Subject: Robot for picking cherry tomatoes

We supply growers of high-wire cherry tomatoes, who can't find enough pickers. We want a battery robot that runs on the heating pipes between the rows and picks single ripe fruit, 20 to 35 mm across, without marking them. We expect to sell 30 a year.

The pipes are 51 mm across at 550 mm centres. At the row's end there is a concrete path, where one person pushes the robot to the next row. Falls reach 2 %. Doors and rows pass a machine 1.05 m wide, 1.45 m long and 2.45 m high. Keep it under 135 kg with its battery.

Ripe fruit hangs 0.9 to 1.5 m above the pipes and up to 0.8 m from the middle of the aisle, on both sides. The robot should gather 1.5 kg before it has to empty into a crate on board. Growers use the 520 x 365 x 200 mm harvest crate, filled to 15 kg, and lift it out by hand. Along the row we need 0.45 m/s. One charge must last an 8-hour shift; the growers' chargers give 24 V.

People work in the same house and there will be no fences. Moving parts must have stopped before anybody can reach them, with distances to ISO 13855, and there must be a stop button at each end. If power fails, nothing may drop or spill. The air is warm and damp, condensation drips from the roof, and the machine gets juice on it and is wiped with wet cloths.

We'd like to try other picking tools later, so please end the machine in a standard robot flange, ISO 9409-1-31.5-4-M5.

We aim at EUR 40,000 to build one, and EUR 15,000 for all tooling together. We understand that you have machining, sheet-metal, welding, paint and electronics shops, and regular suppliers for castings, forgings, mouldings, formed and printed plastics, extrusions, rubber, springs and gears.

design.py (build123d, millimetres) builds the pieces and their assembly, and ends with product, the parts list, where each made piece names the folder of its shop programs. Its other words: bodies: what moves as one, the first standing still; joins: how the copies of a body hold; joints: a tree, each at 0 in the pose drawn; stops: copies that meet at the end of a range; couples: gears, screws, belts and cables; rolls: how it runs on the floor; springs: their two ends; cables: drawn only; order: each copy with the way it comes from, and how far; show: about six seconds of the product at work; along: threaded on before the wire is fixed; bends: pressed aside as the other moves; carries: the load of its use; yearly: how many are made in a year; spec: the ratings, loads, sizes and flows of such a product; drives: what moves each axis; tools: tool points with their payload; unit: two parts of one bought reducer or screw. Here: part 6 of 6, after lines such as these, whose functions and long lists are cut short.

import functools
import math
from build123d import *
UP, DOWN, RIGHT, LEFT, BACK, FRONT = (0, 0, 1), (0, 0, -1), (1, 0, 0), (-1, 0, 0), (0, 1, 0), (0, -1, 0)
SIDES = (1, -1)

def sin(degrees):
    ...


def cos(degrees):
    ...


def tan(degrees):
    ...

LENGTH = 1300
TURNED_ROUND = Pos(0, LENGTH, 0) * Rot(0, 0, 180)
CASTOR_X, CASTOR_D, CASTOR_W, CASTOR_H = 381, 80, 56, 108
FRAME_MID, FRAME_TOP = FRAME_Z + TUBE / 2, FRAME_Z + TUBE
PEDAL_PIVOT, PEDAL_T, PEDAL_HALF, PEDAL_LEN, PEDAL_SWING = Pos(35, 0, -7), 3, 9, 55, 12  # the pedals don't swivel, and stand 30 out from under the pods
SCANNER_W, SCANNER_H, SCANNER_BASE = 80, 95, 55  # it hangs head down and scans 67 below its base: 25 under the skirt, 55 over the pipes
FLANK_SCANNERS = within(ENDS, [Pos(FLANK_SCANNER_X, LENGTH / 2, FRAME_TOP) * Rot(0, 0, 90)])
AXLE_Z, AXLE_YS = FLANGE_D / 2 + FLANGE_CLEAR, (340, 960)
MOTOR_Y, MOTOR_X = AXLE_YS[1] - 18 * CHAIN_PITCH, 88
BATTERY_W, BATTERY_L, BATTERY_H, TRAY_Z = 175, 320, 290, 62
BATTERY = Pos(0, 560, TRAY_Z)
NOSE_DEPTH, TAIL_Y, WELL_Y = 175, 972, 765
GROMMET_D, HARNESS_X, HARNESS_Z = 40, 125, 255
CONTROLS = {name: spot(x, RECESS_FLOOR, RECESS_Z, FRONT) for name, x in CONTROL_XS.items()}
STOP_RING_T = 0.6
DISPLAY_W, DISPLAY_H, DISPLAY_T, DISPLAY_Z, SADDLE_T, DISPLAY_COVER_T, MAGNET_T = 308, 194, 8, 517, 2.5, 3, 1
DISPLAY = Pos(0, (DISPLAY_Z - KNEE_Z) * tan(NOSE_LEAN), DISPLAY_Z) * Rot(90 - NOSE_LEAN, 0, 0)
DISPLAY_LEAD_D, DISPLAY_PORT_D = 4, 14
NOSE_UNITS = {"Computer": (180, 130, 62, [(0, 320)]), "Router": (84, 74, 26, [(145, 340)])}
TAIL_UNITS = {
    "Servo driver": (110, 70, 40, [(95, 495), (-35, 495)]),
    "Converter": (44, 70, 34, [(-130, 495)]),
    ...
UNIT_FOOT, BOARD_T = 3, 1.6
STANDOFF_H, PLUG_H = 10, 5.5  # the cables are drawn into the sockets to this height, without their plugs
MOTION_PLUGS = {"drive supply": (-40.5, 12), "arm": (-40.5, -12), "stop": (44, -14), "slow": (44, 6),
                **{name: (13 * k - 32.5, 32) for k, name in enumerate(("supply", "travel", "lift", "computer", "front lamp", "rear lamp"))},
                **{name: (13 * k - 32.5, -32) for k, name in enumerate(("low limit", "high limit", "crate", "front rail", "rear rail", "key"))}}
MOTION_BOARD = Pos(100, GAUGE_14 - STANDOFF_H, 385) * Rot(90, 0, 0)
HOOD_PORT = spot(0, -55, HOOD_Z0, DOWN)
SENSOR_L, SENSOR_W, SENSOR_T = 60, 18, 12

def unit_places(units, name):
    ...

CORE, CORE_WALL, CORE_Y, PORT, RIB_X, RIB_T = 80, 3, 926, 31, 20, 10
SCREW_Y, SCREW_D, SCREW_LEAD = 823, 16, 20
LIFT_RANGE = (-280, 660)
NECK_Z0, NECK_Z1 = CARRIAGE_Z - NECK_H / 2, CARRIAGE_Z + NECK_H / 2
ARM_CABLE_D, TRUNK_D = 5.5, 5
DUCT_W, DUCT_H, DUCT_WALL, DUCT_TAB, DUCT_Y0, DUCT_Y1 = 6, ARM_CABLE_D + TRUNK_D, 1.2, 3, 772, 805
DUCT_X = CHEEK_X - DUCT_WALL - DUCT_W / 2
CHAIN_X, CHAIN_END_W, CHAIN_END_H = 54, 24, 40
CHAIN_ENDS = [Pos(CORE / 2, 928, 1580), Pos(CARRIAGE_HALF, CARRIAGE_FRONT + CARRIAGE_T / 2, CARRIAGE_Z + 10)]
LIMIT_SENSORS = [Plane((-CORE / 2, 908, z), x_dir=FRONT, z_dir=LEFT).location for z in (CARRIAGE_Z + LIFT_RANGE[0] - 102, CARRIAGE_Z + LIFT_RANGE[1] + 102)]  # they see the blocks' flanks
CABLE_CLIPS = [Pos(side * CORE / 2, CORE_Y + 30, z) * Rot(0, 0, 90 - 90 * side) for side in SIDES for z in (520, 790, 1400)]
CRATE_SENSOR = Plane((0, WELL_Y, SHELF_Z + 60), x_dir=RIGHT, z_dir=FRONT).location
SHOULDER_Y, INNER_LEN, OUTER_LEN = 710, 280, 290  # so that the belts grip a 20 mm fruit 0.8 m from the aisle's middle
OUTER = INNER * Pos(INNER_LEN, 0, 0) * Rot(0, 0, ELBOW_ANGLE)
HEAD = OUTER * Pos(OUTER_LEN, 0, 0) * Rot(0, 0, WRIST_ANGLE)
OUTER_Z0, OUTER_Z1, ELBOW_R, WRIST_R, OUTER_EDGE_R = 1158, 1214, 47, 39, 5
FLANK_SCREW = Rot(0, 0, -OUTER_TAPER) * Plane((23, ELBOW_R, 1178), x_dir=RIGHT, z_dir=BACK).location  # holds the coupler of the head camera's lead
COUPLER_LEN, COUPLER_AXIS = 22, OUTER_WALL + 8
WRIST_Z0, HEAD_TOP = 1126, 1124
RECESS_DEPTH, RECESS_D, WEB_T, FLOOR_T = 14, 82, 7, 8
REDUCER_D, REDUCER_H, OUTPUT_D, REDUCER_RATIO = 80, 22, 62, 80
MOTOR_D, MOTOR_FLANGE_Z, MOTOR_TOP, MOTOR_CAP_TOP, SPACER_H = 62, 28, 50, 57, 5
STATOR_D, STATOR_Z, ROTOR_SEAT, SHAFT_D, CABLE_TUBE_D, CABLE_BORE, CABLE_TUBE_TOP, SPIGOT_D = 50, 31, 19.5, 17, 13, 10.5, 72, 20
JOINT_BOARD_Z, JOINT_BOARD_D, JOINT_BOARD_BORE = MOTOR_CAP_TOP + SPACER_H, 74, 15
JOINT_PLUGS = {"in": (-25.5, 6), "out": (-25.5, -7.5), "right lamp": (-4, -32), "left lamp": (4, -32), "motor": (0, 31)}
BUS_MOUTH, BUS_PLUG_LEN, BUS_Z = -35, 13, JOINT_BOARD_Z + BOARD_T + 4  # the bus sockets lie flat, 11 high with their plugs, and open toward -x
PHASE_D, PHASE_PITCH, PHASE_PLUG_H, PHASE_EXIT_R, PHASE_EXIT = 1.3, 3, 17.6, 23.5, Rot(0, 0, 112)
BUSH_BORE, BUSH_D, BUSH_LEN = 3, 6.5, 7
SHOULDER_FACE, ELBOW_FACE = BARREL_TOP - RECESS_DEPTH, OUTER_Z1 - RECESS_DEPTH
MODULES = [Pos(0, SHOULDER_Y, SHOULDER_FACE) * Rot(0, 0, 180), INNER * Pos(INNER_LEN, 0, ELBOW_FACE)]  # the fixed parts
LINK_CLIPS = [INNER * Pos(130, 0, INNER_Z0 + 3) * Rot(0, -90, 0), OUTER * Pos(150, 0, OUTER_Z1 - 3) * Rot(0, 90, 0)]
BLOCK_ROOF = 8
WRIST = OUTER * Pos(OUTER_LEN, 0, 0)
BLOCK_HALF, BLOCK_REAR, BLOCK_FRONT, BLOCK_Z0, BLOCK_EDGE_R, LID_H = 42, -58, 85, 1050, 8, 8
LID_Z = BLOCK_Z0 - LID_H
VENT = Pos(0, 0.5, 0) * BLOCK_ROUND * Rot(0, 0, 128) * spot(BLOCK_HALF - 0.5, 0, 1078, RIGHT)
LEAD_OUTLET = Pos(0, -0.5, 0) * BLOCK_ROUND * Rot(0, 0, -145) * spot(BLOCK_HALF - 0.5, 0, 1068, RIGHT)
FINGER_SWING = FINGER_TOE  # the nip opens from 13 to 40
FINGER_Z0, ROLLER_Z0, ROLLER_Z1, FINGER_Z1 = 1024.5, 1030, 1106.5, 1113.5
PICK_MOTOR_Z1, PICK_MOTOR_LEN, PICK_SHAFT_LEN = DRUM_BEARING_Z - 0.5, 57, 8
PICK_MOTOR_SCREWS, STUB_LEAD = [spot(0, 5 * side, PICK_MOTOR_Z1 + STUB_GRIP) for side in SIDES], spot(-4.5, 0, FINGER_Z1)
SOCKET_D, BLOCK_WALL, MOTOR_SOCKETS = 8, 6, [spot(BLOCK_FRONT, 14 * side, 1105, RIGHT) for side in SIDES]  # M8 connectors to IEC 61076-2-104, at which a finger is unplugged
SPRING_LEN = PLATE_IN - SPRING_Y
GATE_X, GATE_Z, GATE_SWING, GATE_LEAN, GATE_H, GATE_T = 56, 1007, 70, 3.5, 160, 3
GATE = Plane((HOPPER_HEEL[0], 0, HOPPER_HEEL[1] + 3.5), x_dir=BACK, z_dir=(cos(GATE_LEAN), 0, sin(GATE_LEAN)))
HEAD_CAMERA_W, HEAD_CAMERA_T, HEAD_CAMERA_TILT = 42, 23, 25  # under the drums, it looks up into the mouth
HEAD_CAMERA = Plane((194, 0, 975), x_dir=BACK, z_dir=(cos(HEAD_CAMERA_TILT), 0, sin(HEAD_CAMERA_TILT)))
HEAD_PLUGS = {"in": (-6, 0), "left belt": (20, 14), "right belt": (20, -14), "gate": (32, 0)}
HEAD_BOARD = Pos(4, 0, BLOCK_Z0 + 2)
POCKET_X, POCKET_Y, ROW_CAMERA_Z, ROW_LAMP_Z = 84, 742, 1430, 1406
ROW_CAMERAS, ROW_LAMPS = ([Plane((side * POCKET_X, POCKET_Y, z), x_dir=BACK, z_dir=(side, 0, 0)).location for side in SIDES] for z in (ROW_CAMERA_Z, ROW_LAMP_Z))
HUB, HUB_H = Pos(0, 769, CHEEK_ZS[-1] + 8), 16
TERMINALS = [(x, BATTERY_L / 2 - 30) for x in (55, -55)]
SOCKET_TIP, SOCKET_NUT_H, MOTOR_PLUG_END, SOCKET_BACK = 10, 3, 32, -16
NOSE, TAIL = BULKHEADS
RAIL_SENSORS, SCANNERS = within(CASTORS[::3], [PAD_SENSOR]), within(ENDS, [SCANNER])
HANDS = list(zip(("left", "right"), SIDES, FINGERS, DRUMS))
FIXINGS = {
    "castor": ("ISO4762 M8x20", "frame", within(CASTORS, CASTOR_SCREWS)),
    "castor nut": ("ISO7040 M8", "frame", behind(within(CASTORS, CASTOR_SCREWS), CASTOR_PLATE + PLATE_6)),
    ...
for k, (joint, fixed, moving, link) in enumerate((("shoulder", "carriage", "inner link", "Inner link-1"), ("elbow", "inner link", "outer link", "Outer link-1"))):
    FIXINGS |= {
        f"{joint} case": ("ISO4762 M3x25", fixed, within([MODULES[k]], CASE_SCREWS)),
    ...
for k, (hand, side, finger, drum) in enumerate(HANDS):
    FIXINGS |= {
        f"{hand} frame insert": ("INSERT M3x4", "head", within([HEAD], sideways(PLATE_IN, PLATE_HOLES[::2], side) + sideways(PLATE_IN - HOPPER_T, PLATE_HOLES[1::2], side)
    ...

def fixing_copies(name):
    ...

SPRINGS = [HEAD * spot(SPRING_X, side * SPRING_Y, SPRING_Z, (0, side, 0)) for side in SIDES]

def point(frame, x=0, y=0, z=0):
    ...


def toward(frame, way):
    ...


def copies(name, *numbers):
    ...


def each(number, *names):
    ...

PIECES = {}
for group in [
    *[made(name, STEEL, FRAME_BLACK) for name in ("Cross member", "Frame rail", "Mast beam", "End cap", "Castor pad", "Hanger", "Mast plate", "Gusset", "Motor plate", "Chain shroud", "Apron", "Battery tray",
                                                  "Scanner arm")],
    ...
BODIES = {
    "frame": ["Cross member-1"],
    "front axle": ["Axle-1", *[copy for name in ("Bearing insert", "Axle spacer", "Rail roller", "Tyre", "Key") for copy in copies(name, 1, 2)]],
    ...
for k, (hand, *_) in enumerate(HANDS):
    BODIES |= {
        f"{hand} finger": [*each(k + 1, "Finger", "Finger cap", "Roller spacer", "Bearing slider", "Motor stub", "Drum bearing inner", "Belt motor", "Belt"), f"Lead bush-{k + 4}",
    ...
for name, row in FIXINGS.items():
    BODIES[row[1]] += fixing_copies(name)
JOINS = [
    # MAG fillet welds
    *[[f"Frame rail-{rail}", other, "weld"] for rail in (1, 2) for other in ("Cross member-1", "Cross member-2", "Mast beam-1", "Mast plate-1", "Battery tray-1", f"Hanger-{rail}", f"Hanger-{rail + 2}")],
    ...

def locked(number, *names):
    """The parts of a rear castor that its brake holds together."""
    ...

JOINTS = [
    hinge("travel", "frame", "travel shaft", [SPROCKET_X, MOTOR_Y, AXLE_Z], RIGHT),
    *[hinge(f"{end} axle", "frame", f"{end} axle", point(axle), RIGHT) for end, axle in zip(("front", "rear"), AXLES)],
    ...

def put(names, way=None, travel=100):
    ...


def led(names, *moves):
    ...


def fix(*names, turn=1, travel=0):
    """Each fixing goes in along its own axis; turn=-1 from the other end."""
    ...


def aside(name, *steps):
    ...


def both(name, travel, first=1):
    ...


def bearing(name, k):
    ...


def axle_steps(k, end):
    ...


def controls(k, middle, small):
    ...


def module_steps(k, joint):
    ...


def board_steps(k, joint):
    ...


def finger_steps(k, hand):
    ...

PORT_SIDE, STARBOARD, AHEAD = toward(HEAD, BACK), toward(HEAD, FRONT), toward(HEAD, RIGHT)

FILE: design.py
ORDER = [step for steps in [
    aside("front apron", put("Apron-1"), fix("front foot nut", "lug nut 1")), aside("rear apron", put("Apron-2"), fix("lug nut 2")), aside("tray", put("Battery tray-1"), fix("clamp nut")),
    put("Cross member-1"), put(copies("Frame rail", 1, 2), UP, 60), put(["Cross member-2", "Mast beam-1"], UP, 60), both("End cap", 30), both("End cap", 30, 3),
    put(copies("Castor pad", 1, 2, 3, 4), DOWN, 30), both("Hanger", 30), both("Hanger", 30, 3), *[put(name, UP, 120) for name in ("Mast plate-1", "@front apron", "@rear apron", "@tray")],
    put(each(1, "Motor plate", "Chain shroud"), DOWN, 130), put(["Gusset-1", *copies("Scanner arm", 1, 2)], UP, 30), put("Plate grommet-1", UP, 20),
    *[put(each(k, "Castor plate", "Castor fork", "Castor wheel") + ([f"Castor pedal-{k - 2}"] if locked(k) else []), DOWN, 40) for k in (1, 2, 3, 4)], fix("castor"),
    *[led([copy for copy, nut in zip(fixing_copies("castor nut"), FIXINGS["castor nut"][2]) if (abs(nut.position.X) - CASTOR_X) * nut.position.X * side > 0],
          (0, 0, -12), (20 * side, 0, 0), (0, 0, -130)) for side in SIDES],
    put(copies("Sensor", 4, 5), DOWN, 120), fix("pad sensor"), put(copies("Safety scanner", 1, 2, 3, 4), DOWN, 60), fix("scanner", "flank scanner"),
    # tail bulkhead with the drivers and the stop circuit
    aside("tail bulkhead", put("Tail bulkhead-1"), fix("tail tab nut", "tail rim nut", "hood nut", "tail unit nut"), fix("standoff", turn=-1), put(copies("Bulkhead grommet", 2, 3), BACK, 20)),
    put("@tail bulkhead", UP, 60), fix("tail foot"),
    put([*each(1, "Converter", "Safety relay", "Brake relay", "Fuse holder", "Terminal block", "Shunt regulator", "Motion board"), *copies("Servo driver", 1, 2), *copies("Contactor", 1, 2)], BACK, 350),
    fix("tail unit", travel=100), fix("motion board"),
    # mast, built on the bench
    aside("carriage", put("Carriage plate-1"), fix("nut block dowel"), put("Nut block-1", FRONT, 20), fix("nut block", "cheek to nut dowel")),
    aside("top plate", put("Top plate-1"), put(copies("Buffer", 3, 4), DOWN, 20)),
    aside("bracket", put("Cover bracket-1"), fix("bracket nut")),
    aside("mast", put("Mast core-1"), put("Mast post-1", DOWN, 30), both("Splice plate", 20), fix("splice"),
          fix("guide pin"), put(copies("Guide rail", 1, 2), FRONT, 30), fix("guide"), put(copies("Guide block", 2, 4), UP, 900), put(copies("Guide block", 1, 3), UP, 760),
          fix("mount dowel"), put("Screw mount-1", FRONT, 30), fix("mount"), put(each(1, "Screw support", "Support sleeve"), UP, 60), fix("support"), put(copies("Buffer", 1, 2), UP, 20),
          put("@carriage", FRONT, 60), fix("block"), put(each(1, "Ball screw", "Ball nut"), UP, 1300), fix("ball nut"),
          put(bearing("Top", 1), UP, 20), put("@top plate", UP, 40), fix("core top"),
          put("Coupling-1", DOWN, 70),  # through the servo's seat, in which an anvil has backed the support unit until now
          put(each(1, "Lift servo", "Servo shaft"), DOWN, 50), fix("servo"), fix("coupling", travel=60), put("@bracket", FRONT, 30), fix("bracket"), put(copies("Sensor", 1, 2), LEFT, 20), fix("limit sensor"),
          put("Chain end-1", RIGHT, 20), fix("fixed chain end"), put(copies("Cable clip", 1, 2, 3), RIGHT, 20), put(copies("Cable clip", 4, 5, 6), LEFT, 20)),
    put("@mast", UP, 600), fix("core foot", "gusset"),
    # running gear and battery
    axle_steps(1, "front"), axle_steps(2, "rear"), fix("bearing"),
    led(each(1, "Travel gearmotor", "Travel shaft"), (-50, 0, 0), (0, 0, -150)), fix("gearhead", travel=250),
    put("Key-6", DOWN, 12), put("Sprocket-2", RIGHT, 35), fix("motor sprocket"), [{"put": ["Chain-1"], "in_place": "wound"}],
    aside("guard", put("Chain guard-1"), fix("guard nut")), put("@guard", DOWN, 100), fix("guard"),
    aside("deck", put("Deck-1"), fix("deck nut", "crate sensor nut"), put(copies("Grommet", 1, 2), FRONT, 20)),
    led("@deck", (0, 0, 4), (0, -240, 0), (0, 0, 100)), fix("deck foot", "deck"), put("Battery-1", UP, 150),
    *[aside(f"clamp {k}", put(f"Battery clamp-{k}"), put(f"Clamp pad-{k}", way, 30)) + put(f"@clamp {k}", UP, 310) for k, way in ((1, LEFT), (2, RIGHT))], fix("clamp"),
    # body
    aside("front bulkhead", put("Front bulkhead-1"), fix("nose tab nut", "nose rim nut", "shelf nut", "nose unit nut"), put("Bulkhead grommet-1", FRONT, 20)),
    aside("shelf", put("Crate shelf-1"), put(copies("Crate stop", 1, 2), UP, 30)),
    put("@front bulkhead", UP, 60), fix("front foot"), put("@shelf", UP, 400), fix("shelf"), put(each(1, "Computer", "Router"), FRONT, 180), fix("nose unit", travel=80),
    led("Sensor-3", (0, -20, 0), (0, 0, 340)), fix("crate sensor"),
    *[aside(f"side {k}", put(f"Body side-{k}"), fix(f"side nut {k}", f"ledge nut {k}"), put(f"Pod ledge-{k}", (side, 0, 0), 20), fix(f"ledge {k}"))
      + led(f"@side {k}", (0, 0, 12), (260 * side, 0, 0)) for k, side in zip((1, 2), SIDES)], fix("side"),
    aside("roof", put("Drip roof-1"), fix("roof nut")), put("Roof gasket-1", FRONT, 60), put(copies("Hood spacer", 5, 6, 7), FRONT, 20), put("@roof", FRONT, 120), fix("roof"),
    put("Crate-1", UP, 400),
    aside("hood", put("Hood-1"), put("Grommet-3", DOWN, 20)), put("Hood gasket-1", BACK, 350), put(copies("Hood spacer", 1, 2, 3, 4), BACK, 20), put("@hood", BACK, 350), fix("hood"),
    # arm, from the shoulder to the wrist
    module_steps(1, "shoulder"), module_steps(2, "elbow"),
    aside("shoulder", put("Shoulder housing-1"), fix("cheek to arm dowel", "shoulder stop"), put(copies("Shoulder stop sleeve", 1, 2), DOWN, 40), put("@shoulder module", DOWN, 70),
          fix("shoulder case"), board_steps(1, "shoulder"), put("Camera hub-1", UP, 20), fix("hub")),
    aside("strip", put("Slot strip-1"), put(each(1, "Right slot brush", "Left slot brush"), BACK, 20)), put("@strip", FRONT, 40),
    put("Cheek-2", LEFT, 30), put("@shoulder", RIGHT, 90), put("Cheek-1", RIGHT, 30), fix("cheek to nut", "cheek to arm"),
    put("Cable duct-1", RIGHT, 30), fix("duct"), put("Chain end-2", RIGHT, 30), fix("moving chain end"),
    aside("inner link", put("Inner link-1"), fix("shoulder dowel", "inner stop"), put("Elbow stop sleeve-1", DOWN, 20), put("@elbow module", DOWN, 70), fix("elbow case"), board_steps(2, "elbow"),
          put("Cable clip-7", UP, 50), put("Channel lid-1", UP, 40), fix("channel lid")),
    put("@inner link", DOWN, 50), fix("shoulder output", travel=80), put("Barrel lid-1", DOWN, 20), fix("barrel lid"), put("Link cover-1", UP, 90), fix("link cover"),
    aside("outer link", put("Outer link-1"), fix("elbow dowel", "outer stop"), put(["Elbow stop sleeve-2", "Elbow seal-1"], UP, 20), put("Cable clip-8", DOWN, 60)),
    put("@outer link", DOWN, 50), fix("elbow output", travel=70), put("Lead coupler-1", DOWN, 30), fix("coupler"),
    aside("wrist", put("Wrist housing-1"), fix("housing stop", turn=-1), put(bearing("Wrist", 1), UP, 40), put(bearing("Wrist", 2), UP, 40), put("Wrist shaft-1", DOWN, 30), put("Wrist bush-1", DOWN, 30),
          put(each(1, "Wrist actuator", "Wrist output"), UP, 30), fix("wrist shaft"), put("Wrist seal-1", DOWN, 15)),
    put("@wrist", DOWN, 60), fix("wrist", travel=70), put("Link lid-1", DOWN, 50), fix("link lid"),
    # head
    aside("block", put("Wrist block-1"), fix("flange dowel", "block stop"), put("Vent plug-1", toward(HEAD * VENT, UP), 12),
          put("Lead bush-3", toward(HEAD * LEAD_OUTLET, UP), 15), led(copies("Motor socket", 1, 2), toward(HEAD, (-20, 0, 0)), (0, 0, -70)), put(copies("Socket nut", 1, 2), AHEAD, 15)),
    put("@block", DOWN, 30), fix("flange", travel=100),
    aside("gate", put("Gate yoke-1"), fix("gate insert"), put("Gate-1", toward(HEAD * GATE.location, DOWN), 20), fix("gate")),
    aside("lid", put("Block lid-1"), fix("head board insert"), put(each(1, "Gate servo", "Gate horn"), DOWN, 70), fix("gate servo"),
          put("Head board-1", UP, 20), fix("head board"), put("@gate", DOWN, 50), fix("horn")),
    put("@lid", DOWN, 40), fix("block lid"),
    *[aside(f"{hand} frame", put(f"{hand.title()} side frame-1"), fix(f"{hand} frame insert", f"{hand} toe insert")) + put(f"@{hand} frame", way, 40)
      for hand, way in (("left", PORT_SIDE), ("right", STARBOARD))],
    fix("side frame"),
    *[finger_steps(k + 1, hand) + led(f"@{hand} finger", toward(HEAD, (15, 2.5 * side, 0)), toward(HEAD, (190, 0, 0))) + put(f"Nose pin-{k + 1}", UP, 115) for k, (hand, side, *_) in enumerate(HANDS)],
    put("Finger spring-1", PORT_SIDE, 40), put("Finger spring-2", STARBOARD, 40), put(copies("Motor plug", 1, 2), AHEAD, 12),
    aside("bridge", put("Camera bridge-1"), put("Head camera-1", toward(HEAD * HEAD_CAMERA.location, FRONT), 45), fix("head camera")), put("@bridge", DOWN, 30), fix("bridge", travel=70),
    aside("hopper", put("Hopper-1"), put("Lining-1", UP, 240), put("Dam-1", UP, 140), put("Gate stop-1", STARBOARD, 15), put("Gate stop-2", PORT_SIDE, 15), fix("gate stop")),
    led("@hopper", toward(HEAD, (5, 0, -20)), toward(HEAD, (320, 0, 0))),
    put("Side plate-1", PORT_SIDE, 30), put("Side plate-2", STARBOARD, 30), fix("side plate"),
    # covers
    put("Right mast cover-1", RIGHT, 90), put("Left mast cover-1", LEFT, 90), fix("mast cover"), put("Mast cap-1", UP, 30), fix("mast cap"), put("Handle-1", BACK, 30), fix("handle"),
    *[aside(f"{hand} collar", put(f"{hand.title()} collar-1"), put(each(k, "Row camera", "Row lamp"), way, 60), fix(f"row camera {k}")) + put(f"@{hand} collar", way, 120)
      for k, hand, way in ((1, "right", RIGHT), (2, "left", LEFT))], fix("collar"),
    aside("display cover", put("Display cover-1"), put(copies("Magnet strip", 1, 2), toward(DISPLAY, DOWN), 20)),
    aside("nose", put("Nose-1"), controls(1, "Reset button-1", "Key switch-1"),
          *[put(name, toward(DISPLAY, UP), 40) for name in each(1, "Display saddle", "Display")], fix("display"), put("Display bush-1", toward(DISPLAY, DOWN), 20),
          put("@display cover", toward(DISPLAY, UP), 20)),
    aside("tail", put("Tail-1"), controls(2, "Isolator-1", "Charge socket-1")), put("@nose", FRONT, 200), put("@tail", BACK, 350), fix("fairing"),
    *[aside(f"rim {k}", put(f"Rim-{k}"), put(f"Rim gasket-{k}", DOWN, 20)) + put(f"@rim {k}", UP, 30) for k in (1, 2)],
    fix("rim"), put("Right pod-1", RIGHT, 240), put("Left pod-1", LEFT, 240), fix("pod"),
] for step in steps]

# ---------------------------------------------------------------- cables
def cable(d, *runs, colour="black"):
    """Each run is a body and the corners of the cable's way on it, rounded to three diameters or to a fourth number; from one run to the next the cable hangs free."""
    through = []
    for body, *corners in runs:
        radii = [corner[3] if len(corner) > 3 else 3 * d for corner in corners]
        corners = [Vector(*corner[:3]) for corner in corners]
        ways = [(b - a).normalized() for a, b in zip(corners, corners[1:])]
        marks = [(corners[0], ways[0])]
        for corner, radius, before, after in zip(corners[1:], radii[1:], ways, ways[1:]):
            reach = radius * tan(before.get_angle(after) / 2)
            marks += [(corner - before * reach, before), (corner + after * reach, after)]
        for at, way in marks + [(corners[-1], ways[-1])]:
            if not through or (at - Vector(through[-1][1])).length > 1:
                through.append([body, [round(number, 2) for number in at], [round(number, 4) for number in way]])
    return {"d": d, "finish": f"{colour} rubber", "through": through}


def on(frame, *corners):
    return [point(frame, *corner) for corner in corners]


LOOM_Y = TAIL_Y + 91  # the plane under the hood's lid in which the cables cross


def terminal(name, end, aside=0, d=4, number=1):
    """From the top (1) or foot (-1) strip of a unit on the tail bulkhead out to the loom."""
    x, y, z = point(TAIL * unit_places(TAIL_UNITS, name)[number - 1], -aside, end * (TAIL_UNITS[name][1] / 2 + 4), 17)
    return [(x, y, z), (x, y, z + end * 3 * d), (x, LOOM_Y, z + end * 3 * d)]


def plug(name, aside=0):
    x, y, z = point(TAIL * MOTION_BOARD * Pos(0, aside, 0), *MOTION_PLUGS[name], BOARD_T + PLUG_H)
    return [(x, y, z), (x, LOOM_Y, z)]


def lane(side, number, *ys):
    """Places side by side in the grommets: three in the middle for thick cables, the others round them."""
    radius, angle = (4.5, 120 * number) if number < 3 else (13, 27 * number)
    return [(side * HARNESS_X + radius * cos(angle), y, HARNESS_Z + radius * sin(angle)) for y in ys]


def port(number, z):
    """From the loom down through the hood's grommet."""
    radius, angle = (11.5, 50 * number) if number < 7 else (3.5, 180 * number)
    x, y, floor = point(TAIL * HOOD_PORT, radius * cos(angle), radius * sin(angle))
    return [(x, LOOM_Y, floor + 19), (x, y, floor + 19), (x, y, z)] if y < LOOM_Y - 35 else [(x, y, floor + 40), (x, y, z)]


def control_back(end, name, depth, aside=0):
    """The last corners on the way to the contacts of a control."""
    return on(end * CONTROLS[name], (aside, 0, -depth - 18), (aside, 0, -depth))


def fixed(d, *parts, colour="black"):
    return cable(d, ("frame", *[corner for part in parts for corner in part]), colour=colour)


def link(d, start, end, colour="red"):
    return fixed(d, start, end[::-1], colour=colour)


def top_strip(name, x, rise):
    """Down into the top strip of a unit on the front bulkhead."""
    return on(NOSE * unit_places(NOSE_UNITS, name)[0], *[(x, NOSE_UNITS[name][1] / 2 + 4 + up, 17) for up in (rise, 0)])


def to_computer(number, x, rise):
    corner, last = lane(-1, number, NOSE_DEPTH - 45)[0], top_strip("Computer", x, rise)
    return [corner, (corner[0], corner[1], last[0][2]), *last]


def rear_control(number, name, depth, aside=0):
    last = control_back(TURNED_ROUND, name, depth, aside)
    z = 178 - 8 * (number % 2)
    return [*port(number, z), (last[0][0], LENGTH - 130, z), *last]


def front_control(number, name, depth, aside=0):
    return [*lane(-1, number, LOOM_Y, NOSE_DEPTH - 45), *control_back(Pos(), name, depth, aside)]


def sensor_lead(place, end, reach):
    edge = SENSOR_L - 28 if end > 0 else -28
    return on(place, (edge + end * reach, 0, SENSOR_T / 2), (edge, 0, SENSOR_T / 2))


def limit_lead(number, place, reach):
    last = sensor_lead(place, -1, reach)
    x, y, z = last[0]
    return [*lane(-1, number, LOOM_Y, CORE_Y), (x - 5, y, 400), (x - 5, y, z - 22), *last]  # outside the splice plate's screws


def from_below(side, number, y, z):
    """Along a lane, and down through the open floor."""
    corner = lane(side, number, y)[0]
    return [*lane(side, number, LOOM_Y, y), (corner[0], y, z)]


def battery_lead(side):
    x, y = TERMINALS[side < 0]
    return [*lane(side, 0, LOOM_Y, WELL_Y - 22), *on(BATTERY, (side * 115, y, BATTERY_H + 8), (x + side * 10, y, BATTERY_H + 8))]


FIXED_END, MOVING_END = (end.position for end in CHAIN_ENDS)
PLUG_TOP = JOINT_BOARD_Z + BOARD_T + PLUG_H
SCANNER_LEAD_Z = FRAME_TOP - SCANNER_BASE + 7


def chain_loop(x):
    """From the fixed end down and round, as deep as the lift's lowest place asks."""
    radius, low = (FIXED_END.Y - MOVING_END.Y) / 2, MOVING_END.Z + LIFT_RANGE[0] - CHAIN_END_H
    return [(x, FIXED_END.Y, FIXED_END.Z - CHAIN_END_H / 2), *[(x, end.Y, low - radius, radius) for end in (FIXED_END, MOVING_END)], (x, MOVING_END.Y, low + 5)]


def up_the_mast(x):
    """Through the clips; above the last it leans toward the cover, for room to turn over into the energy chain."""
    riser, turn, top = CORE_Y + 33, CORE_Y + 36, FIXED_END.Z + 45
    return [(x, riser, 430), (x, riser, CABLE_CLIPS[-1].position.Z + 20), (x, turn, top), (x, FIXED_END.Y, top), *chain_loop(x)]


def through_the_slot(x, z):
    return [(x, MOVING_END.Y, MOVING_END.Z - CHAIN_END_H / 2), (x, MOVING_END.Y, z), (DUCT_X, DUCT_Y1 + 7, z), (DUCT_X, DUCT_Y0 - 4, z)]


def hub_top(x, z):
    return [point(HUB, x, -8, HUB_H), point(HUB, x, -8, z - HUB.position.Z)]


def hub_front(x, reach):
    return on(HUB, (x, -15, HUB_H / 2), (x, -15 - reach, HUB_H / 2))


def bus_socket(name, d):
    """Out of a joint board's socket, straight for the plug's length."""
    return [(BUS_MOUTH - reach, JOINT_PLUGS[name][1], BUS_Z) for reach in (0, BUS_PLUG_LEN + 3 * d)]


def scanner_lead(scanner):
    return on(scanner, *[(0, SCANNER_W / 2 + reach, SCANNER_LEAD_Z - FRAME_TOP) for reach in (45, 0)])


def flank_lead(side, number, scanner):
    """Down between battery tray and mast plate, and out under the frame rail."""
    last, y = scanner_lead(scanner), WELL_Y - 36
    return [*from_below(side, number, y, SCANNER_LEAD_Z), (last[0][0], y, SCANNER_LEAD_Z), *last]


def through_clip(clip, aside, *reaches):
    return on(clip, *[(12, aside, reach) for reach in reaches])


def to_pocket(place, behind_it=16):
    return on(place, (0, 0, -behind_it), (0, 0, 0))


def shoulder_way(y):
    return on(MODULES[0], (0, y, SHOULDER_OVER), (0, y, CABLE_TUBE_TOP + 5))


def below(module, x, y, z):
    """Out of the foot of a cable tube."""
    return on(module, (x, y, -WEB_T), (x, y, z))


def phase_lead(module, stack, pole):
    """From the winding through the bush, out under the board, and over its edge into the motor's plug; pole is -1, 0 or 1."""
    out, aside = PHASE_EXIT_R + 0.8 * cos(120 * pole), 0.8 * sin(120 * pole)
    low, high, edge = MOTOR_CAP_TOP + 3 * PHASE_D, JOINT_BOARD_Z + BOARD_T + PHASE_PLUG_H + 3 * PHASE_D, JOINT_BOARD_D / 2 + 2
    x, y = JOINT_PLUGS["motor"]
    return [*on(module * PHASE_EXIT, (out, aside, STATOR_Z + stack), (out, aside, low), (edge, PHASE_D * pole, low), (edge, PHASE_D * pole, high)),
            *on(module, *[(x - PHASE_PITCH * pole, y, z) for z in (high, PLUG_TOP)])]


SHOULDER_OVER, ELBOW_OVER, WRIST_OVER, ACTUATOR_TOP = 98, 84.4, OUTER_Z1 - 8, OUTER_Z0 + 32
ARM_CABLE_Z, TRUNK_Z, BUNDLE_D, COAX_D = NECK_Z1 + ARM_CABLE_D / 2, NECK_Z1 + ARM_CABLE_D + TRUNK_D / 2, 3.5, 2
# Supply rails
#   24 V, 40 A: battery, main fuse, isolator, distribution block; the charging socket has its own 15 A fuse before the isolator.
#   24 V switched, 40 A: distribution block, two contactors in series, both servo drivers, and the motion board's 23 A plug.
#     A shunt regulator behind the contactors holds this rail to 31 V: it takes what the motors feed back while the battery is cut off, as when the robot is pushed along the pipes.
#   24 V live, 3 A fuses in the distribution block: safety relay and its four scanners, motion board, and the brake relay (0.3 A for the travel brake).
#   24 V arm, 7 A rated and 17 A for a moment: 12 A slow fuse on the motion board, two contacts a pole, 1.5 mm2 to the shoulder's board.
#     Each joint board passes it on through a 7 A slow fuse, in 0.5 mm2 PTFE cores; the head board has a 3 A fuse of its own.
#   Black single cores return to the distribution block; the other cables of the vehicle have all their cores in one sheath.
#   12 V 8 A and 5 V 3 A: converter, to the computer, which feeds router and display, and each camera with 12 V over its own coaxial lead.
# Drivers and inputs
#   Travel motor and encoder: servo driver 1, one hybrid cable; its brake: that driver's output, through the brake relay. Lift servo, its brake and encoder: servo driver 2, one hybrid cable.
#   Shoulder and elbow motors (5.9 and 4.5 A at their peak torque, on 8 A drivers), rotor and output encoders: the joint boards, in a chain of 24 V and CAN.
#   The row lamps: the shoulder's board (the elbow's lamp plugs stay empty).
#   Wrist actuator: its own driver, next in that chain. Belt motors, their Hall sensors and the gate servo: the head board, last in it.
#   Safety relay, 20 of its 28 inputs: two stop buttons (4), the four scanners' protective fields (8) and warning fields (4), reset button (1), the contactors' mirror contacts (2),
#     brake relay (1). Its outputs: both contactor coils, and "stop" and "slow" to the motion board.
#   Stop: the relay signals it at once, and every drive brakes (the stretched arm within 11 degrees, the vehicle within 80 mm); 0.3 s later it drops both contactors, and the spring
#     brakes close. The gate's worm keeps the hopper shut.
#   Fields: the four overlap to one, from the skirt to 2800 all round the shoulder: the head's reach of 954, and 1774 to ISO 13855 for 0.38 s at 85 over the floor. In a row it passes
#     under the crop's gutters into the next aisles; where the crop stands on the floor it is taught to the slabs, and those aisles are closed. The warning field, to 4000, slows the
#     vehicle to 0.15 m/s.
#   Restart: every stop latches, a scanner's too. The reset button only asks for a start: the lamps flash, and the contactors close if within 15 s all four fields have been clear
#     for 3 s and both mirror contacts show them open.
#   Pushing: the key's third position closes the brake relay, which moves the travel brake from the driver to the live rail and bars the contactors; no field, stop
#     button or fault hinders it. Work ends with a tenth of the charge left; with the battery cut off, 24 V at the charging socket feeds the same rail.
#   Limit, rail and crate sensors, status lamps and the key's other pole (off, run, push): motion board.
#   Cameras: junction in the collar, and three coaxial leads in one sheath to the computer.
# Through the hollow joints run loose single cores, drawn as one bundle, simplified, and one fine coaxial lead. A clip in the middle of each link gives them about 300 mm to twist in.
# The coaxial plugs, 4 across, pass the bores; the cores are threaded with their crimps on, which then click into their plugs.
CABLES = [
    fixed(6, terminal("Fuse holder", -1, 0, 6), battery_lead(1), colour="red"),
    fixed(6, terminal("Terminal block", -1, -15, 6), battery_lead(-1)),
    fixed(6, terminal("Fuse holder", 1, -6, 6), rear_control(1, "button", 46, -5), colour="red"),
    fixed(6, terminal("Terminal block", 1, 20, 6), rear_control(2, "button", 46, 5), colour="red"),
    fixed(4, terminal("Fuse holder", 1, 6), rear_control(3, "key", 26, -3), colour="red"),
    fixed(4, terminal("Terminal block", -1, -24), rear_control(8, "key", 26, 3)),
    link(6, terminal("Terminal block", 1, -20, 6), terminal("Contactor", -1, -10, 6)),
    link(6, terminal("Contactor", 1, -10, 6), terminal("Contactor", 1, 10, 6, 2)),
    link(5, terminal("Contactor", -1, 14, 5, 2), terminal("Servo driver", -1, 40, 5, 1)),
    link(5, terminal("Contactor", -1, 7, 5, 2), terminal("Servo driver", -1, 40, 5, 2)),
    link(4, terminal("Contactor", -1, 0, 4, 2), plug("drive supply", 2)),
    *[link(5, terminal("Terminal block", -1, 8 * k - 14, 5), terminal("Servo driver", -1, 30, 5, k), "black") for k in (1, 2)],
    link(4, terminal("Terminal block", -1, 11), plug("drive supply", -2), "black"),
    link(4, terminal("Contactor", -1, -7, 4, 2), terminal("Shunt regulator", -1, 32)),
    link(4, terminal("Terminal block", -1, 18), terminal("Shunt regulator", -1, 22), "black"),
    link(4, terminal("Terminal block", 1, 8), terminal("Converter", -1)),
    link(3, terminal("Terminal block", 1, -8, 3), plug("supply")),
    link(3, terminal("Terminal block", 1, 0, 3), terminal("Safety relay", 1, -6, 3)),
    link(3, terminal("Safety relay", 1, 14, 3), plug("stop"), "grey"),
    link(3, terminal("Safety relay", 1, 22, 3), plug("slow"), "grey"),
    *[link(3, terminal("Safety relay", 1, -8 - 7 * k, 3), terminal("Contactor", 1, 17 - 34 * (k - 1), 3, k), "grey") for k in (1, 2)],  # mirror contacts
    link(3, terminal("Terminal block", 1, 14, 3), terminal("Brake relay", 1, -8, 3)),
    link(3, terminal("Servo driver", -1, -15, 3, 1), terminal("Brake relay", 1, 0, 3), "orange"),
    link(3, terminal("Safety relay", -1, 28, 3), terminal("Brake relay", -1, 8, 3), "grey"),
    fixed(3, terminal("Brake relay", -1, 0, 3), front_control(13, "key", 36, 4)),
    fixed(3, terminal("Brake relay", -1, -8, 3), lane(-1, 14, LOOM_Y, MOTOR_Y + 6), [(-138, MOTOR_Y + 6, AXLE_Z), (MOTOR_X - 200, MOTOR_Y + 6, AXLE_Z)], colour="orange"),
    *[link(3, terminal("Safety relay", 1, 6 * k - 6, 3), terminal("Contactor", 1, 10 - 20 * (k - 1), 3, k), "blue") for k in (1, 2)],
    *[link(3, plug(name), terminal("Servo driver", 1, 0, 3, k), "violet") for k, name in ((1, "travel"), (2, "lift"))],
    fixed(7, terminal("Servo driver", -1, -30, 7, 1), lane(-1, 1, LOOM_Y, MOTOR_Y + 14), [(-138, MOTOR_Y + 14, AXLE_Z), (MOTOR_X - 200, MOTOR_Y + 14, AXLE_Z)], colour="orange"),
    fixed(7, terminal("Servo driver", -1, 10, 7, 2), lane(1, 1, LOOM_Y, 880), [(CHAIN_X, SCREW_Y, 420), (CHAIN_X, SCREW_Y, 780), (30, SCREW_Y, 780)], colour="orange"),
    fixed(5, terminal("Converter", 1, 0, 5), lane(-1, 2, LOOM_Y), to_computer(2, -75, 20)),
    fixed(3, plug("computer"), lane(-1, 3, LOOM_Y), to_computer(3, -60, 30), colour="violet"),
    fixed(DISPLAY_LEAD_D, on(DISPLAY, (0, 0, SADDLE_T), (0, 0, -22)), on(NOSE, (0, -103, 440), (0, -103, 385), (0, -72, 385), (0, -72, 411)), top_strip("Computer", 0, 22)),  # drip loop
    link(4, top_strip("Computer", 70, 16)[::-1], top_strip("Router", 0, 24)[::-1], "black"),
    fixed(4.5, terminal("Safety relay", -1, -6, 4.5), front_control(4, "stop", 46 - STOP_RING_T), colour="grey"),
    fixed(3, terminal("Safety relay", -1, -3, 3), front_control(5, "button", 38)),
    fixed(3, plug("key"), front_control(6, "key", 36)),
    fixed(3, plug("front lamp"), front_control(7, "lamp", 24)),
    fixed(4.5, terminal("Safety relay", -1, 3, 4.5), rear_control(4, "stop", 46 - STOP_RING_T), colour="grey"),
    fixed(3, plug("rear lamp"), rear_control(0, "lamp", 24)),
    fixed(4, terminal("Safety relay", -1, -14), from_below(-1, 8, 300, SCANNER_LEAD_Z), scanner_lead(SCANNERS[0]), colour="yellow"),
    fixed(4, terminal("Safety relay", -1, 12), port(5, SCANNER_LEAD_Z), scanner_lead(SCANNERS[1]), colour="yellow"),
    *[fixed(4, terminal("Safety relay", -1, 21 * side), flank_lead(side, number, scanner), colour="yellow") for side, number, scanner in zip(SIDES, (6, 15), FLANK_SCANNERS)],
    fixed(3, plug("low limit"), limit_lead(9, LIMIT_SENSORS[0], 16)),
    fixed(3, plug("high limit"), limit_lead(10, LIMIT_SENSORS[1], 23)),
    fixed(3, plug("crate"), lane(-1, 11, LOOM_Y, 880), on(CRATE_SENSOR, (-55, 0, -40)), sensor_lead(CRATE_SENSOR, -1, 27)),
    fixed(3, plug("front rail"), from_below(1, 3, 280, CASTOR_H - 6), sensor_lead(RAIL_SENSORS[0], 1, 120)),
    fixed(3, plug("rear rail"), port(6, CASTOR_H - 6), sensor_lead(RAIL_SENSORS[1], 1, 120)),
    # 24 V and CAN, from joint to joint
    cable(ARM_CABLE_D, ("frame", *plug("arm"), *lane(1, 4, LOOM_Y, 890), *up_the_mast(CHAIN_X - 2.7)),
          ("carriage", *through_the_slot(CHAIN_X - 2.7, ARM_CABLE_Z), (DUCT_X, 755, ARM_CABLE_Z),
           *on(MODULES[0], (*bus_socket("in", ARM_CABLE_D)[1][:2], ARM_CABLE_Z - SHOULDER_FACE), *bus_socket("in", ARM_CABLE_D)[::-1]))),
    cable(BUNDLE_D, ("carriage", *on(MODULES[0], *bus_socket("out", BUNDLE_D), (*bus_socket("out", BUNDLE_D)[1][:2], SHOULDER_OVER)), *shoulder_way(1.5)),
          ("inner link", *below(MODULES[0], 0, 1.5, -37), *through_clip(LINK_CLIPS[0], 2.5, 20, -30), *on(MODULES[1], *bus_socket("in", BUNDLE_D)[::-1]))),
    cable(BUNDLE_D, ("inner link", *on(MODULES[1], *bus_socket("out", BUNDLE_D), (bus_socket("out", BUNDLE_D)[1][0], -24, ELBOW_OVER), (-36, -24, ELBOW_OVER), (0, -1.5, ELBOW_OVER), (0, -1.5, CABLE_TUBE_TOP))),
          ("outer link", *below(MODULES[1], 0, -1.5, -26), *on(OUTER, (70, -2.5, 1174)), *through_clip(LINK_CLIPS[1], -2.5, -25, 25),
           *on(OUTER, (215, -5, WRIST_OVER), (OUTER_LEN - 18, -5, WRIST_OVER), (OUTER_LEN - 18, -5, ACTUATOR_TOP)))),
    cable(BUNDLE_D, ("outer link", *on(WRIST, (22.5, 0, ACTUATOR_TOP), (22.5, 0, WRIST_OVER), (0, -1.5, WRIST_OVER), (0, -1.5, ACTUATOR_TOP))),
          ("head", *on(WRIST, (0, -1.5, HEAD_TOP - BLOCK_ROOF), (0, -1.5, 1100)), *on(HEAD * HEAD_BOARD, *[(*HEAD_PLUGS["in"], z) for z in (25, BOARD_T + PLUG_H)]))),
    *[cable(PHASE_D, (body, *phase_lead(module, stack, pole)), colour="red") for body, module, stack in zip(("carriage", "inner link"), MODULES, (16, 11)) for pole in (-1, 0, 1)],
    *[cable(2.5, ("carriage", *on(MODULES[0], *[(*JOINT_PLUGS[name], z) for z in (PLUG_TOP, ROW_LAMP_Z - SHOULDER_FACE)]), *to_pocket(lamp)))
      for name, lamp in zip(("right lamp", "left lamp"), ROW_LAMPS)],
    *[cable(2.5, ("head", *on(HEAD * HEAD_BOARD, *[(*HEAD_PLUGS[f"{hand} belt"], z) for z in (BOARD_T + PLUG_H, at.position.Z - HEAD_BOARD.position.Z)]), point(HEAD * at, z=SOCKET_BACK)))
      for (hand, *_), at in zip(HANDS, MOTOR_SOCKETS)],
    *[cable(BUSH_BORE, ("head", *on(HEAD * at, (0, 0, MOTOR_PLUG_END), (0, 0, MOTOR_PLUG_END + 8)), *on(HEAD, (155, 3 * side, HEAD_TOP), (184, 3 * side, HEAD_TOP))),
            (f"{hand} finger", *on(drum * STUB_LEAD, (0, 0, 0), (0, 0, PICK_MOTOR_Z1 - FINGER_Z1)))) for (hand, side, _, drum), at in zip(HANDS, MOTOR_SOCKETS)],
    cable(2.5, ("head", *on(HEAD * HEAD_BOARD, *[(*HEAD_PLUGS["gate"], z) for z in (BOARD_T + PLUG_H, 24)]), *on(HEAD, (GATE_X, 0, BLOCK_Z0 + 26), (GATE_X, 0, LID_Z)))),
    # cameras
    cable(TRUNK_D, ("frame", *to_computer(12, -45, 40)[::-1], *lane(-1, 12, 230), *lane(1, 5, 360, 840), *up_the_mast(CHAIN_X + 2.7)),
          ("carriage", *through_the_slot(CHAIN_X + 2.7, TRUNK_Z), (DUCT_X, 732, TRUNK_Z), *hub_front(12, 22)[::-1]), colour="blue"),
    *[cable(COAX_D, ("carriage", *hub_top(7 * side, ROW_CAMERA_Z), *to_pocket(camera, 25)), colour="blue") for side, camera in zip(SIDES, ROW_CAMERAS)],
    cable(COAX_D, ("carriage", *hub_front(-10, 20), *shoulder_way(-2)),
          ("inner link", *below(MODULES[0], 0, -2, -37), *through_clip(LINK_CLIPS[0], -2.5, 20, -35), *on(MODULES[1], (-62, 0, ELBOW_OVER), (0, 2, ELBOW_OVER), (0, 2, CABLE_TUBE_TOP))),
          ("outer link", *below(MODULES[1], 0, 2, -22), *on(OUTER * FLANK_SCREW, *[(-COUPLER_LEN / 2 - reach, 0, -COUPLER_AXIS) for reach in (16, 0)]))),
    cable(COAX_D, ("outer link", *on(OUTER * FLANK_SCREW, *[(COUPLER_LEN / 2 + reach, 0, -COUPLER_AXIS) for reach in (0, 6)]), *on(OUTER, (75, 2.5, 1178)),
                   *through_clip(LINK_CLIPS[1], 2.5, -25, 25), *on(OUTER, (215, 2, WRIST_OVER)), *on(WRIST, (0, 2, WRIST_OVER), (0, 2, ACTUATOR_TOP))),
          ("head", *on(WRIST, (0, 2, HEAD_TOP - BLOCK_ROOF), (0, 2, 1090)), *on(HEAD * LEAD_OUTLET, (0, 0, -22), (0, 0, 14)),
           *[(*corner, radius) for corner, radius in zip(on(HEAD, (-104, -12, 1020), (-90, 18, 992), (-10, 33, 1036), (95, 33, 1036), (135, 43, 1002)), (35, 16, 40, 20, 20))],
           *on(HEAD * HEAD_CAMERA.location, *[(HEAD_CAMERA_W / 2 + reach, 0, HEAD_CAMERA_T / 2) for reach in (20, 0)]))),
    cable(11, ("frame", *chain_loop(CHAIN_X)), ("carriage", *[(CHAIN_X, MOVING_END.Y, MOVING_END.Z - CHAIN_END_H / 2 - below_it) for below_it in (5, 0)])),
]

product = {
    "name": "Tomato harvesting robot",
    "yearly": 30,

    "pieces": PIECES,
    "bodies": BODIES,
    "joins": JOINS,
    "joints": JOINTS,
    "stops": [{"joint": f"{hand} finger", "at": at, "between": [f"{name}-{k + 1}", f"{hand.title()} side frame-1"]}
              for k, (hand, *_) in enumerate(HANDS) for at, name in ((0, "Finger cap"), (FINGER_SWING, "Finger"))],
    "couples": [
        {"follows": "rear axle", "drive": "travel", "between": ["Sprocket-1", "Sprocket-2"], "belt": "Chain-1"},
        {"follows": "lift screw", "drive": "lift", "ratio": -360 / SCREW_LEAD, "between": ["Ball screw-1", "Ball nut-1"], "unit": True},
        *[{"follows": f"{joint} rotor", "drive": joint, "ratio": REDUCER_RATIO + 1, "between": each(k, "Wave generator", "Reducer output"), "unit": True} for k, joint in ((1, "shoulder"), (2, "elbow"))],
        *[{"follows": f"{hand} roller", "drive": f"{hand} belt", "between": each(k + 1, "Nose roller", "Drum"), "belt": f"Belt-{k + 1}"} for k, (hand, *_) in enumerate(HANDS)],
    ],
    "springs": [{"copy": f"Finger spring-{k + 1}", "from": [f"{hand} finger", point(SPRINGS[k])], "to": ["head", point(SPRINGS[k], z=SPRING_LEN)]} for k, (hand, *_) in enumerate(HANDS)],
    "bends": [[f"{hand} slot brush-1", copy] for hand, copy in (("Right", "Cheek-1"), ("Right", "Cable duct-1"), ("Left", "Cheek-2"))],
    # In a row the tyres run on the pipes, and the rear axle drives. It is drawn on the path, where it stands on its swivel castors and is pushed to the next row by hand;
    # it enters tail first, so that the driven axle is the first on the pipes and the last to leave them. It is parked with both pedals down, which hold about 170 N and 65 Nm.
    "rolls": {"along": list(BACK), "wheels": [[f"castor {k}", f"Castor wheel-{k}"] for k in (1, 2, 3, 4)]},
    "drives": [
        {"joint": "travel", "by": ["Travel gearmotor-1", "Travel shaft-1"], "rated": 15, "peak": 30, "speed": 600, "brake": True},
        {"joint": "lift", "by": ["Lift servo-1", "Servo shaft-1"], "rated": 180, "peak": 540, "speed": 400, "brake": True},
        {"joint": "shoulder", "by": ["Shoulder stator-1", "Shoulder rotor-1"], "rated": 15, "peak": 34, "speed": 120},
        {"joint": "elbow", "by": ["Elbow stator-1", "Elbow rotor-1"], "rated": 7, "peak": 20, "speed": 180},
        {"joint": "wrist", "by": ["Wrist actuator-1", "Wrist output-1"], "rated": 3, "peak": 8, "speed": 180},
        *[{"joint": f"{hand} belt", "by": each(k + 1, "Belt motor", "Belt motor shaft"), "rated": 0.25, "peak": 0.5, "speed": 1100} for k, (hand, *_) in enumerate(HANDS)],
        {"joint": "gate", "by": ["Gate servo-1", "Gate horn-1"], "rated": 1.5, "peak": 2.5, "speed": 70},
    ],
    "tools": [{"on": "Hopper-1", "at": point(HEAD, 170, 0, 900), "payload_kg": 1.5}],
    "carries": [{"on": ["Crate-1"], "newtons": 150}],
    "cables": CABLES,
    "order": ORDER,
    "show": [
        {"move": {"roll": 260, "travel": -300, "front axle": -300}, "seconds": 1},
        {"move": {"lift": 420, "shoulder": -110, "elbow": 70, "wrist": 15}, "seconds": 1.3},
        {"move": {"left belt": 900, "right belt": 900, "left finger": 4, "right finger": 4}, "seconds": 0.9, "steady": True},
        {"move": {"lift": 0, "shoulder": -19, "elbow": 2, "wrist": -98, "left finger": 0, "right finger": 0}, "seconds": 1.3},
        {"move": {"lift": -260}, "seconds": 0.8},
        {"move": {"gate": GATE_SWING}, "seconds": 1},
        {"move": {"gate": 0, "lift": 0}, "seconds": 1},
    ],
    "spec": {"grams": 125000, "size": [2 * (CASTOR_X + PEDAL_PIVOT.position.X + PEDAL_LEN), LENGTH, None], "volts": 24, "watts": 162, "run_hours": 8},
}
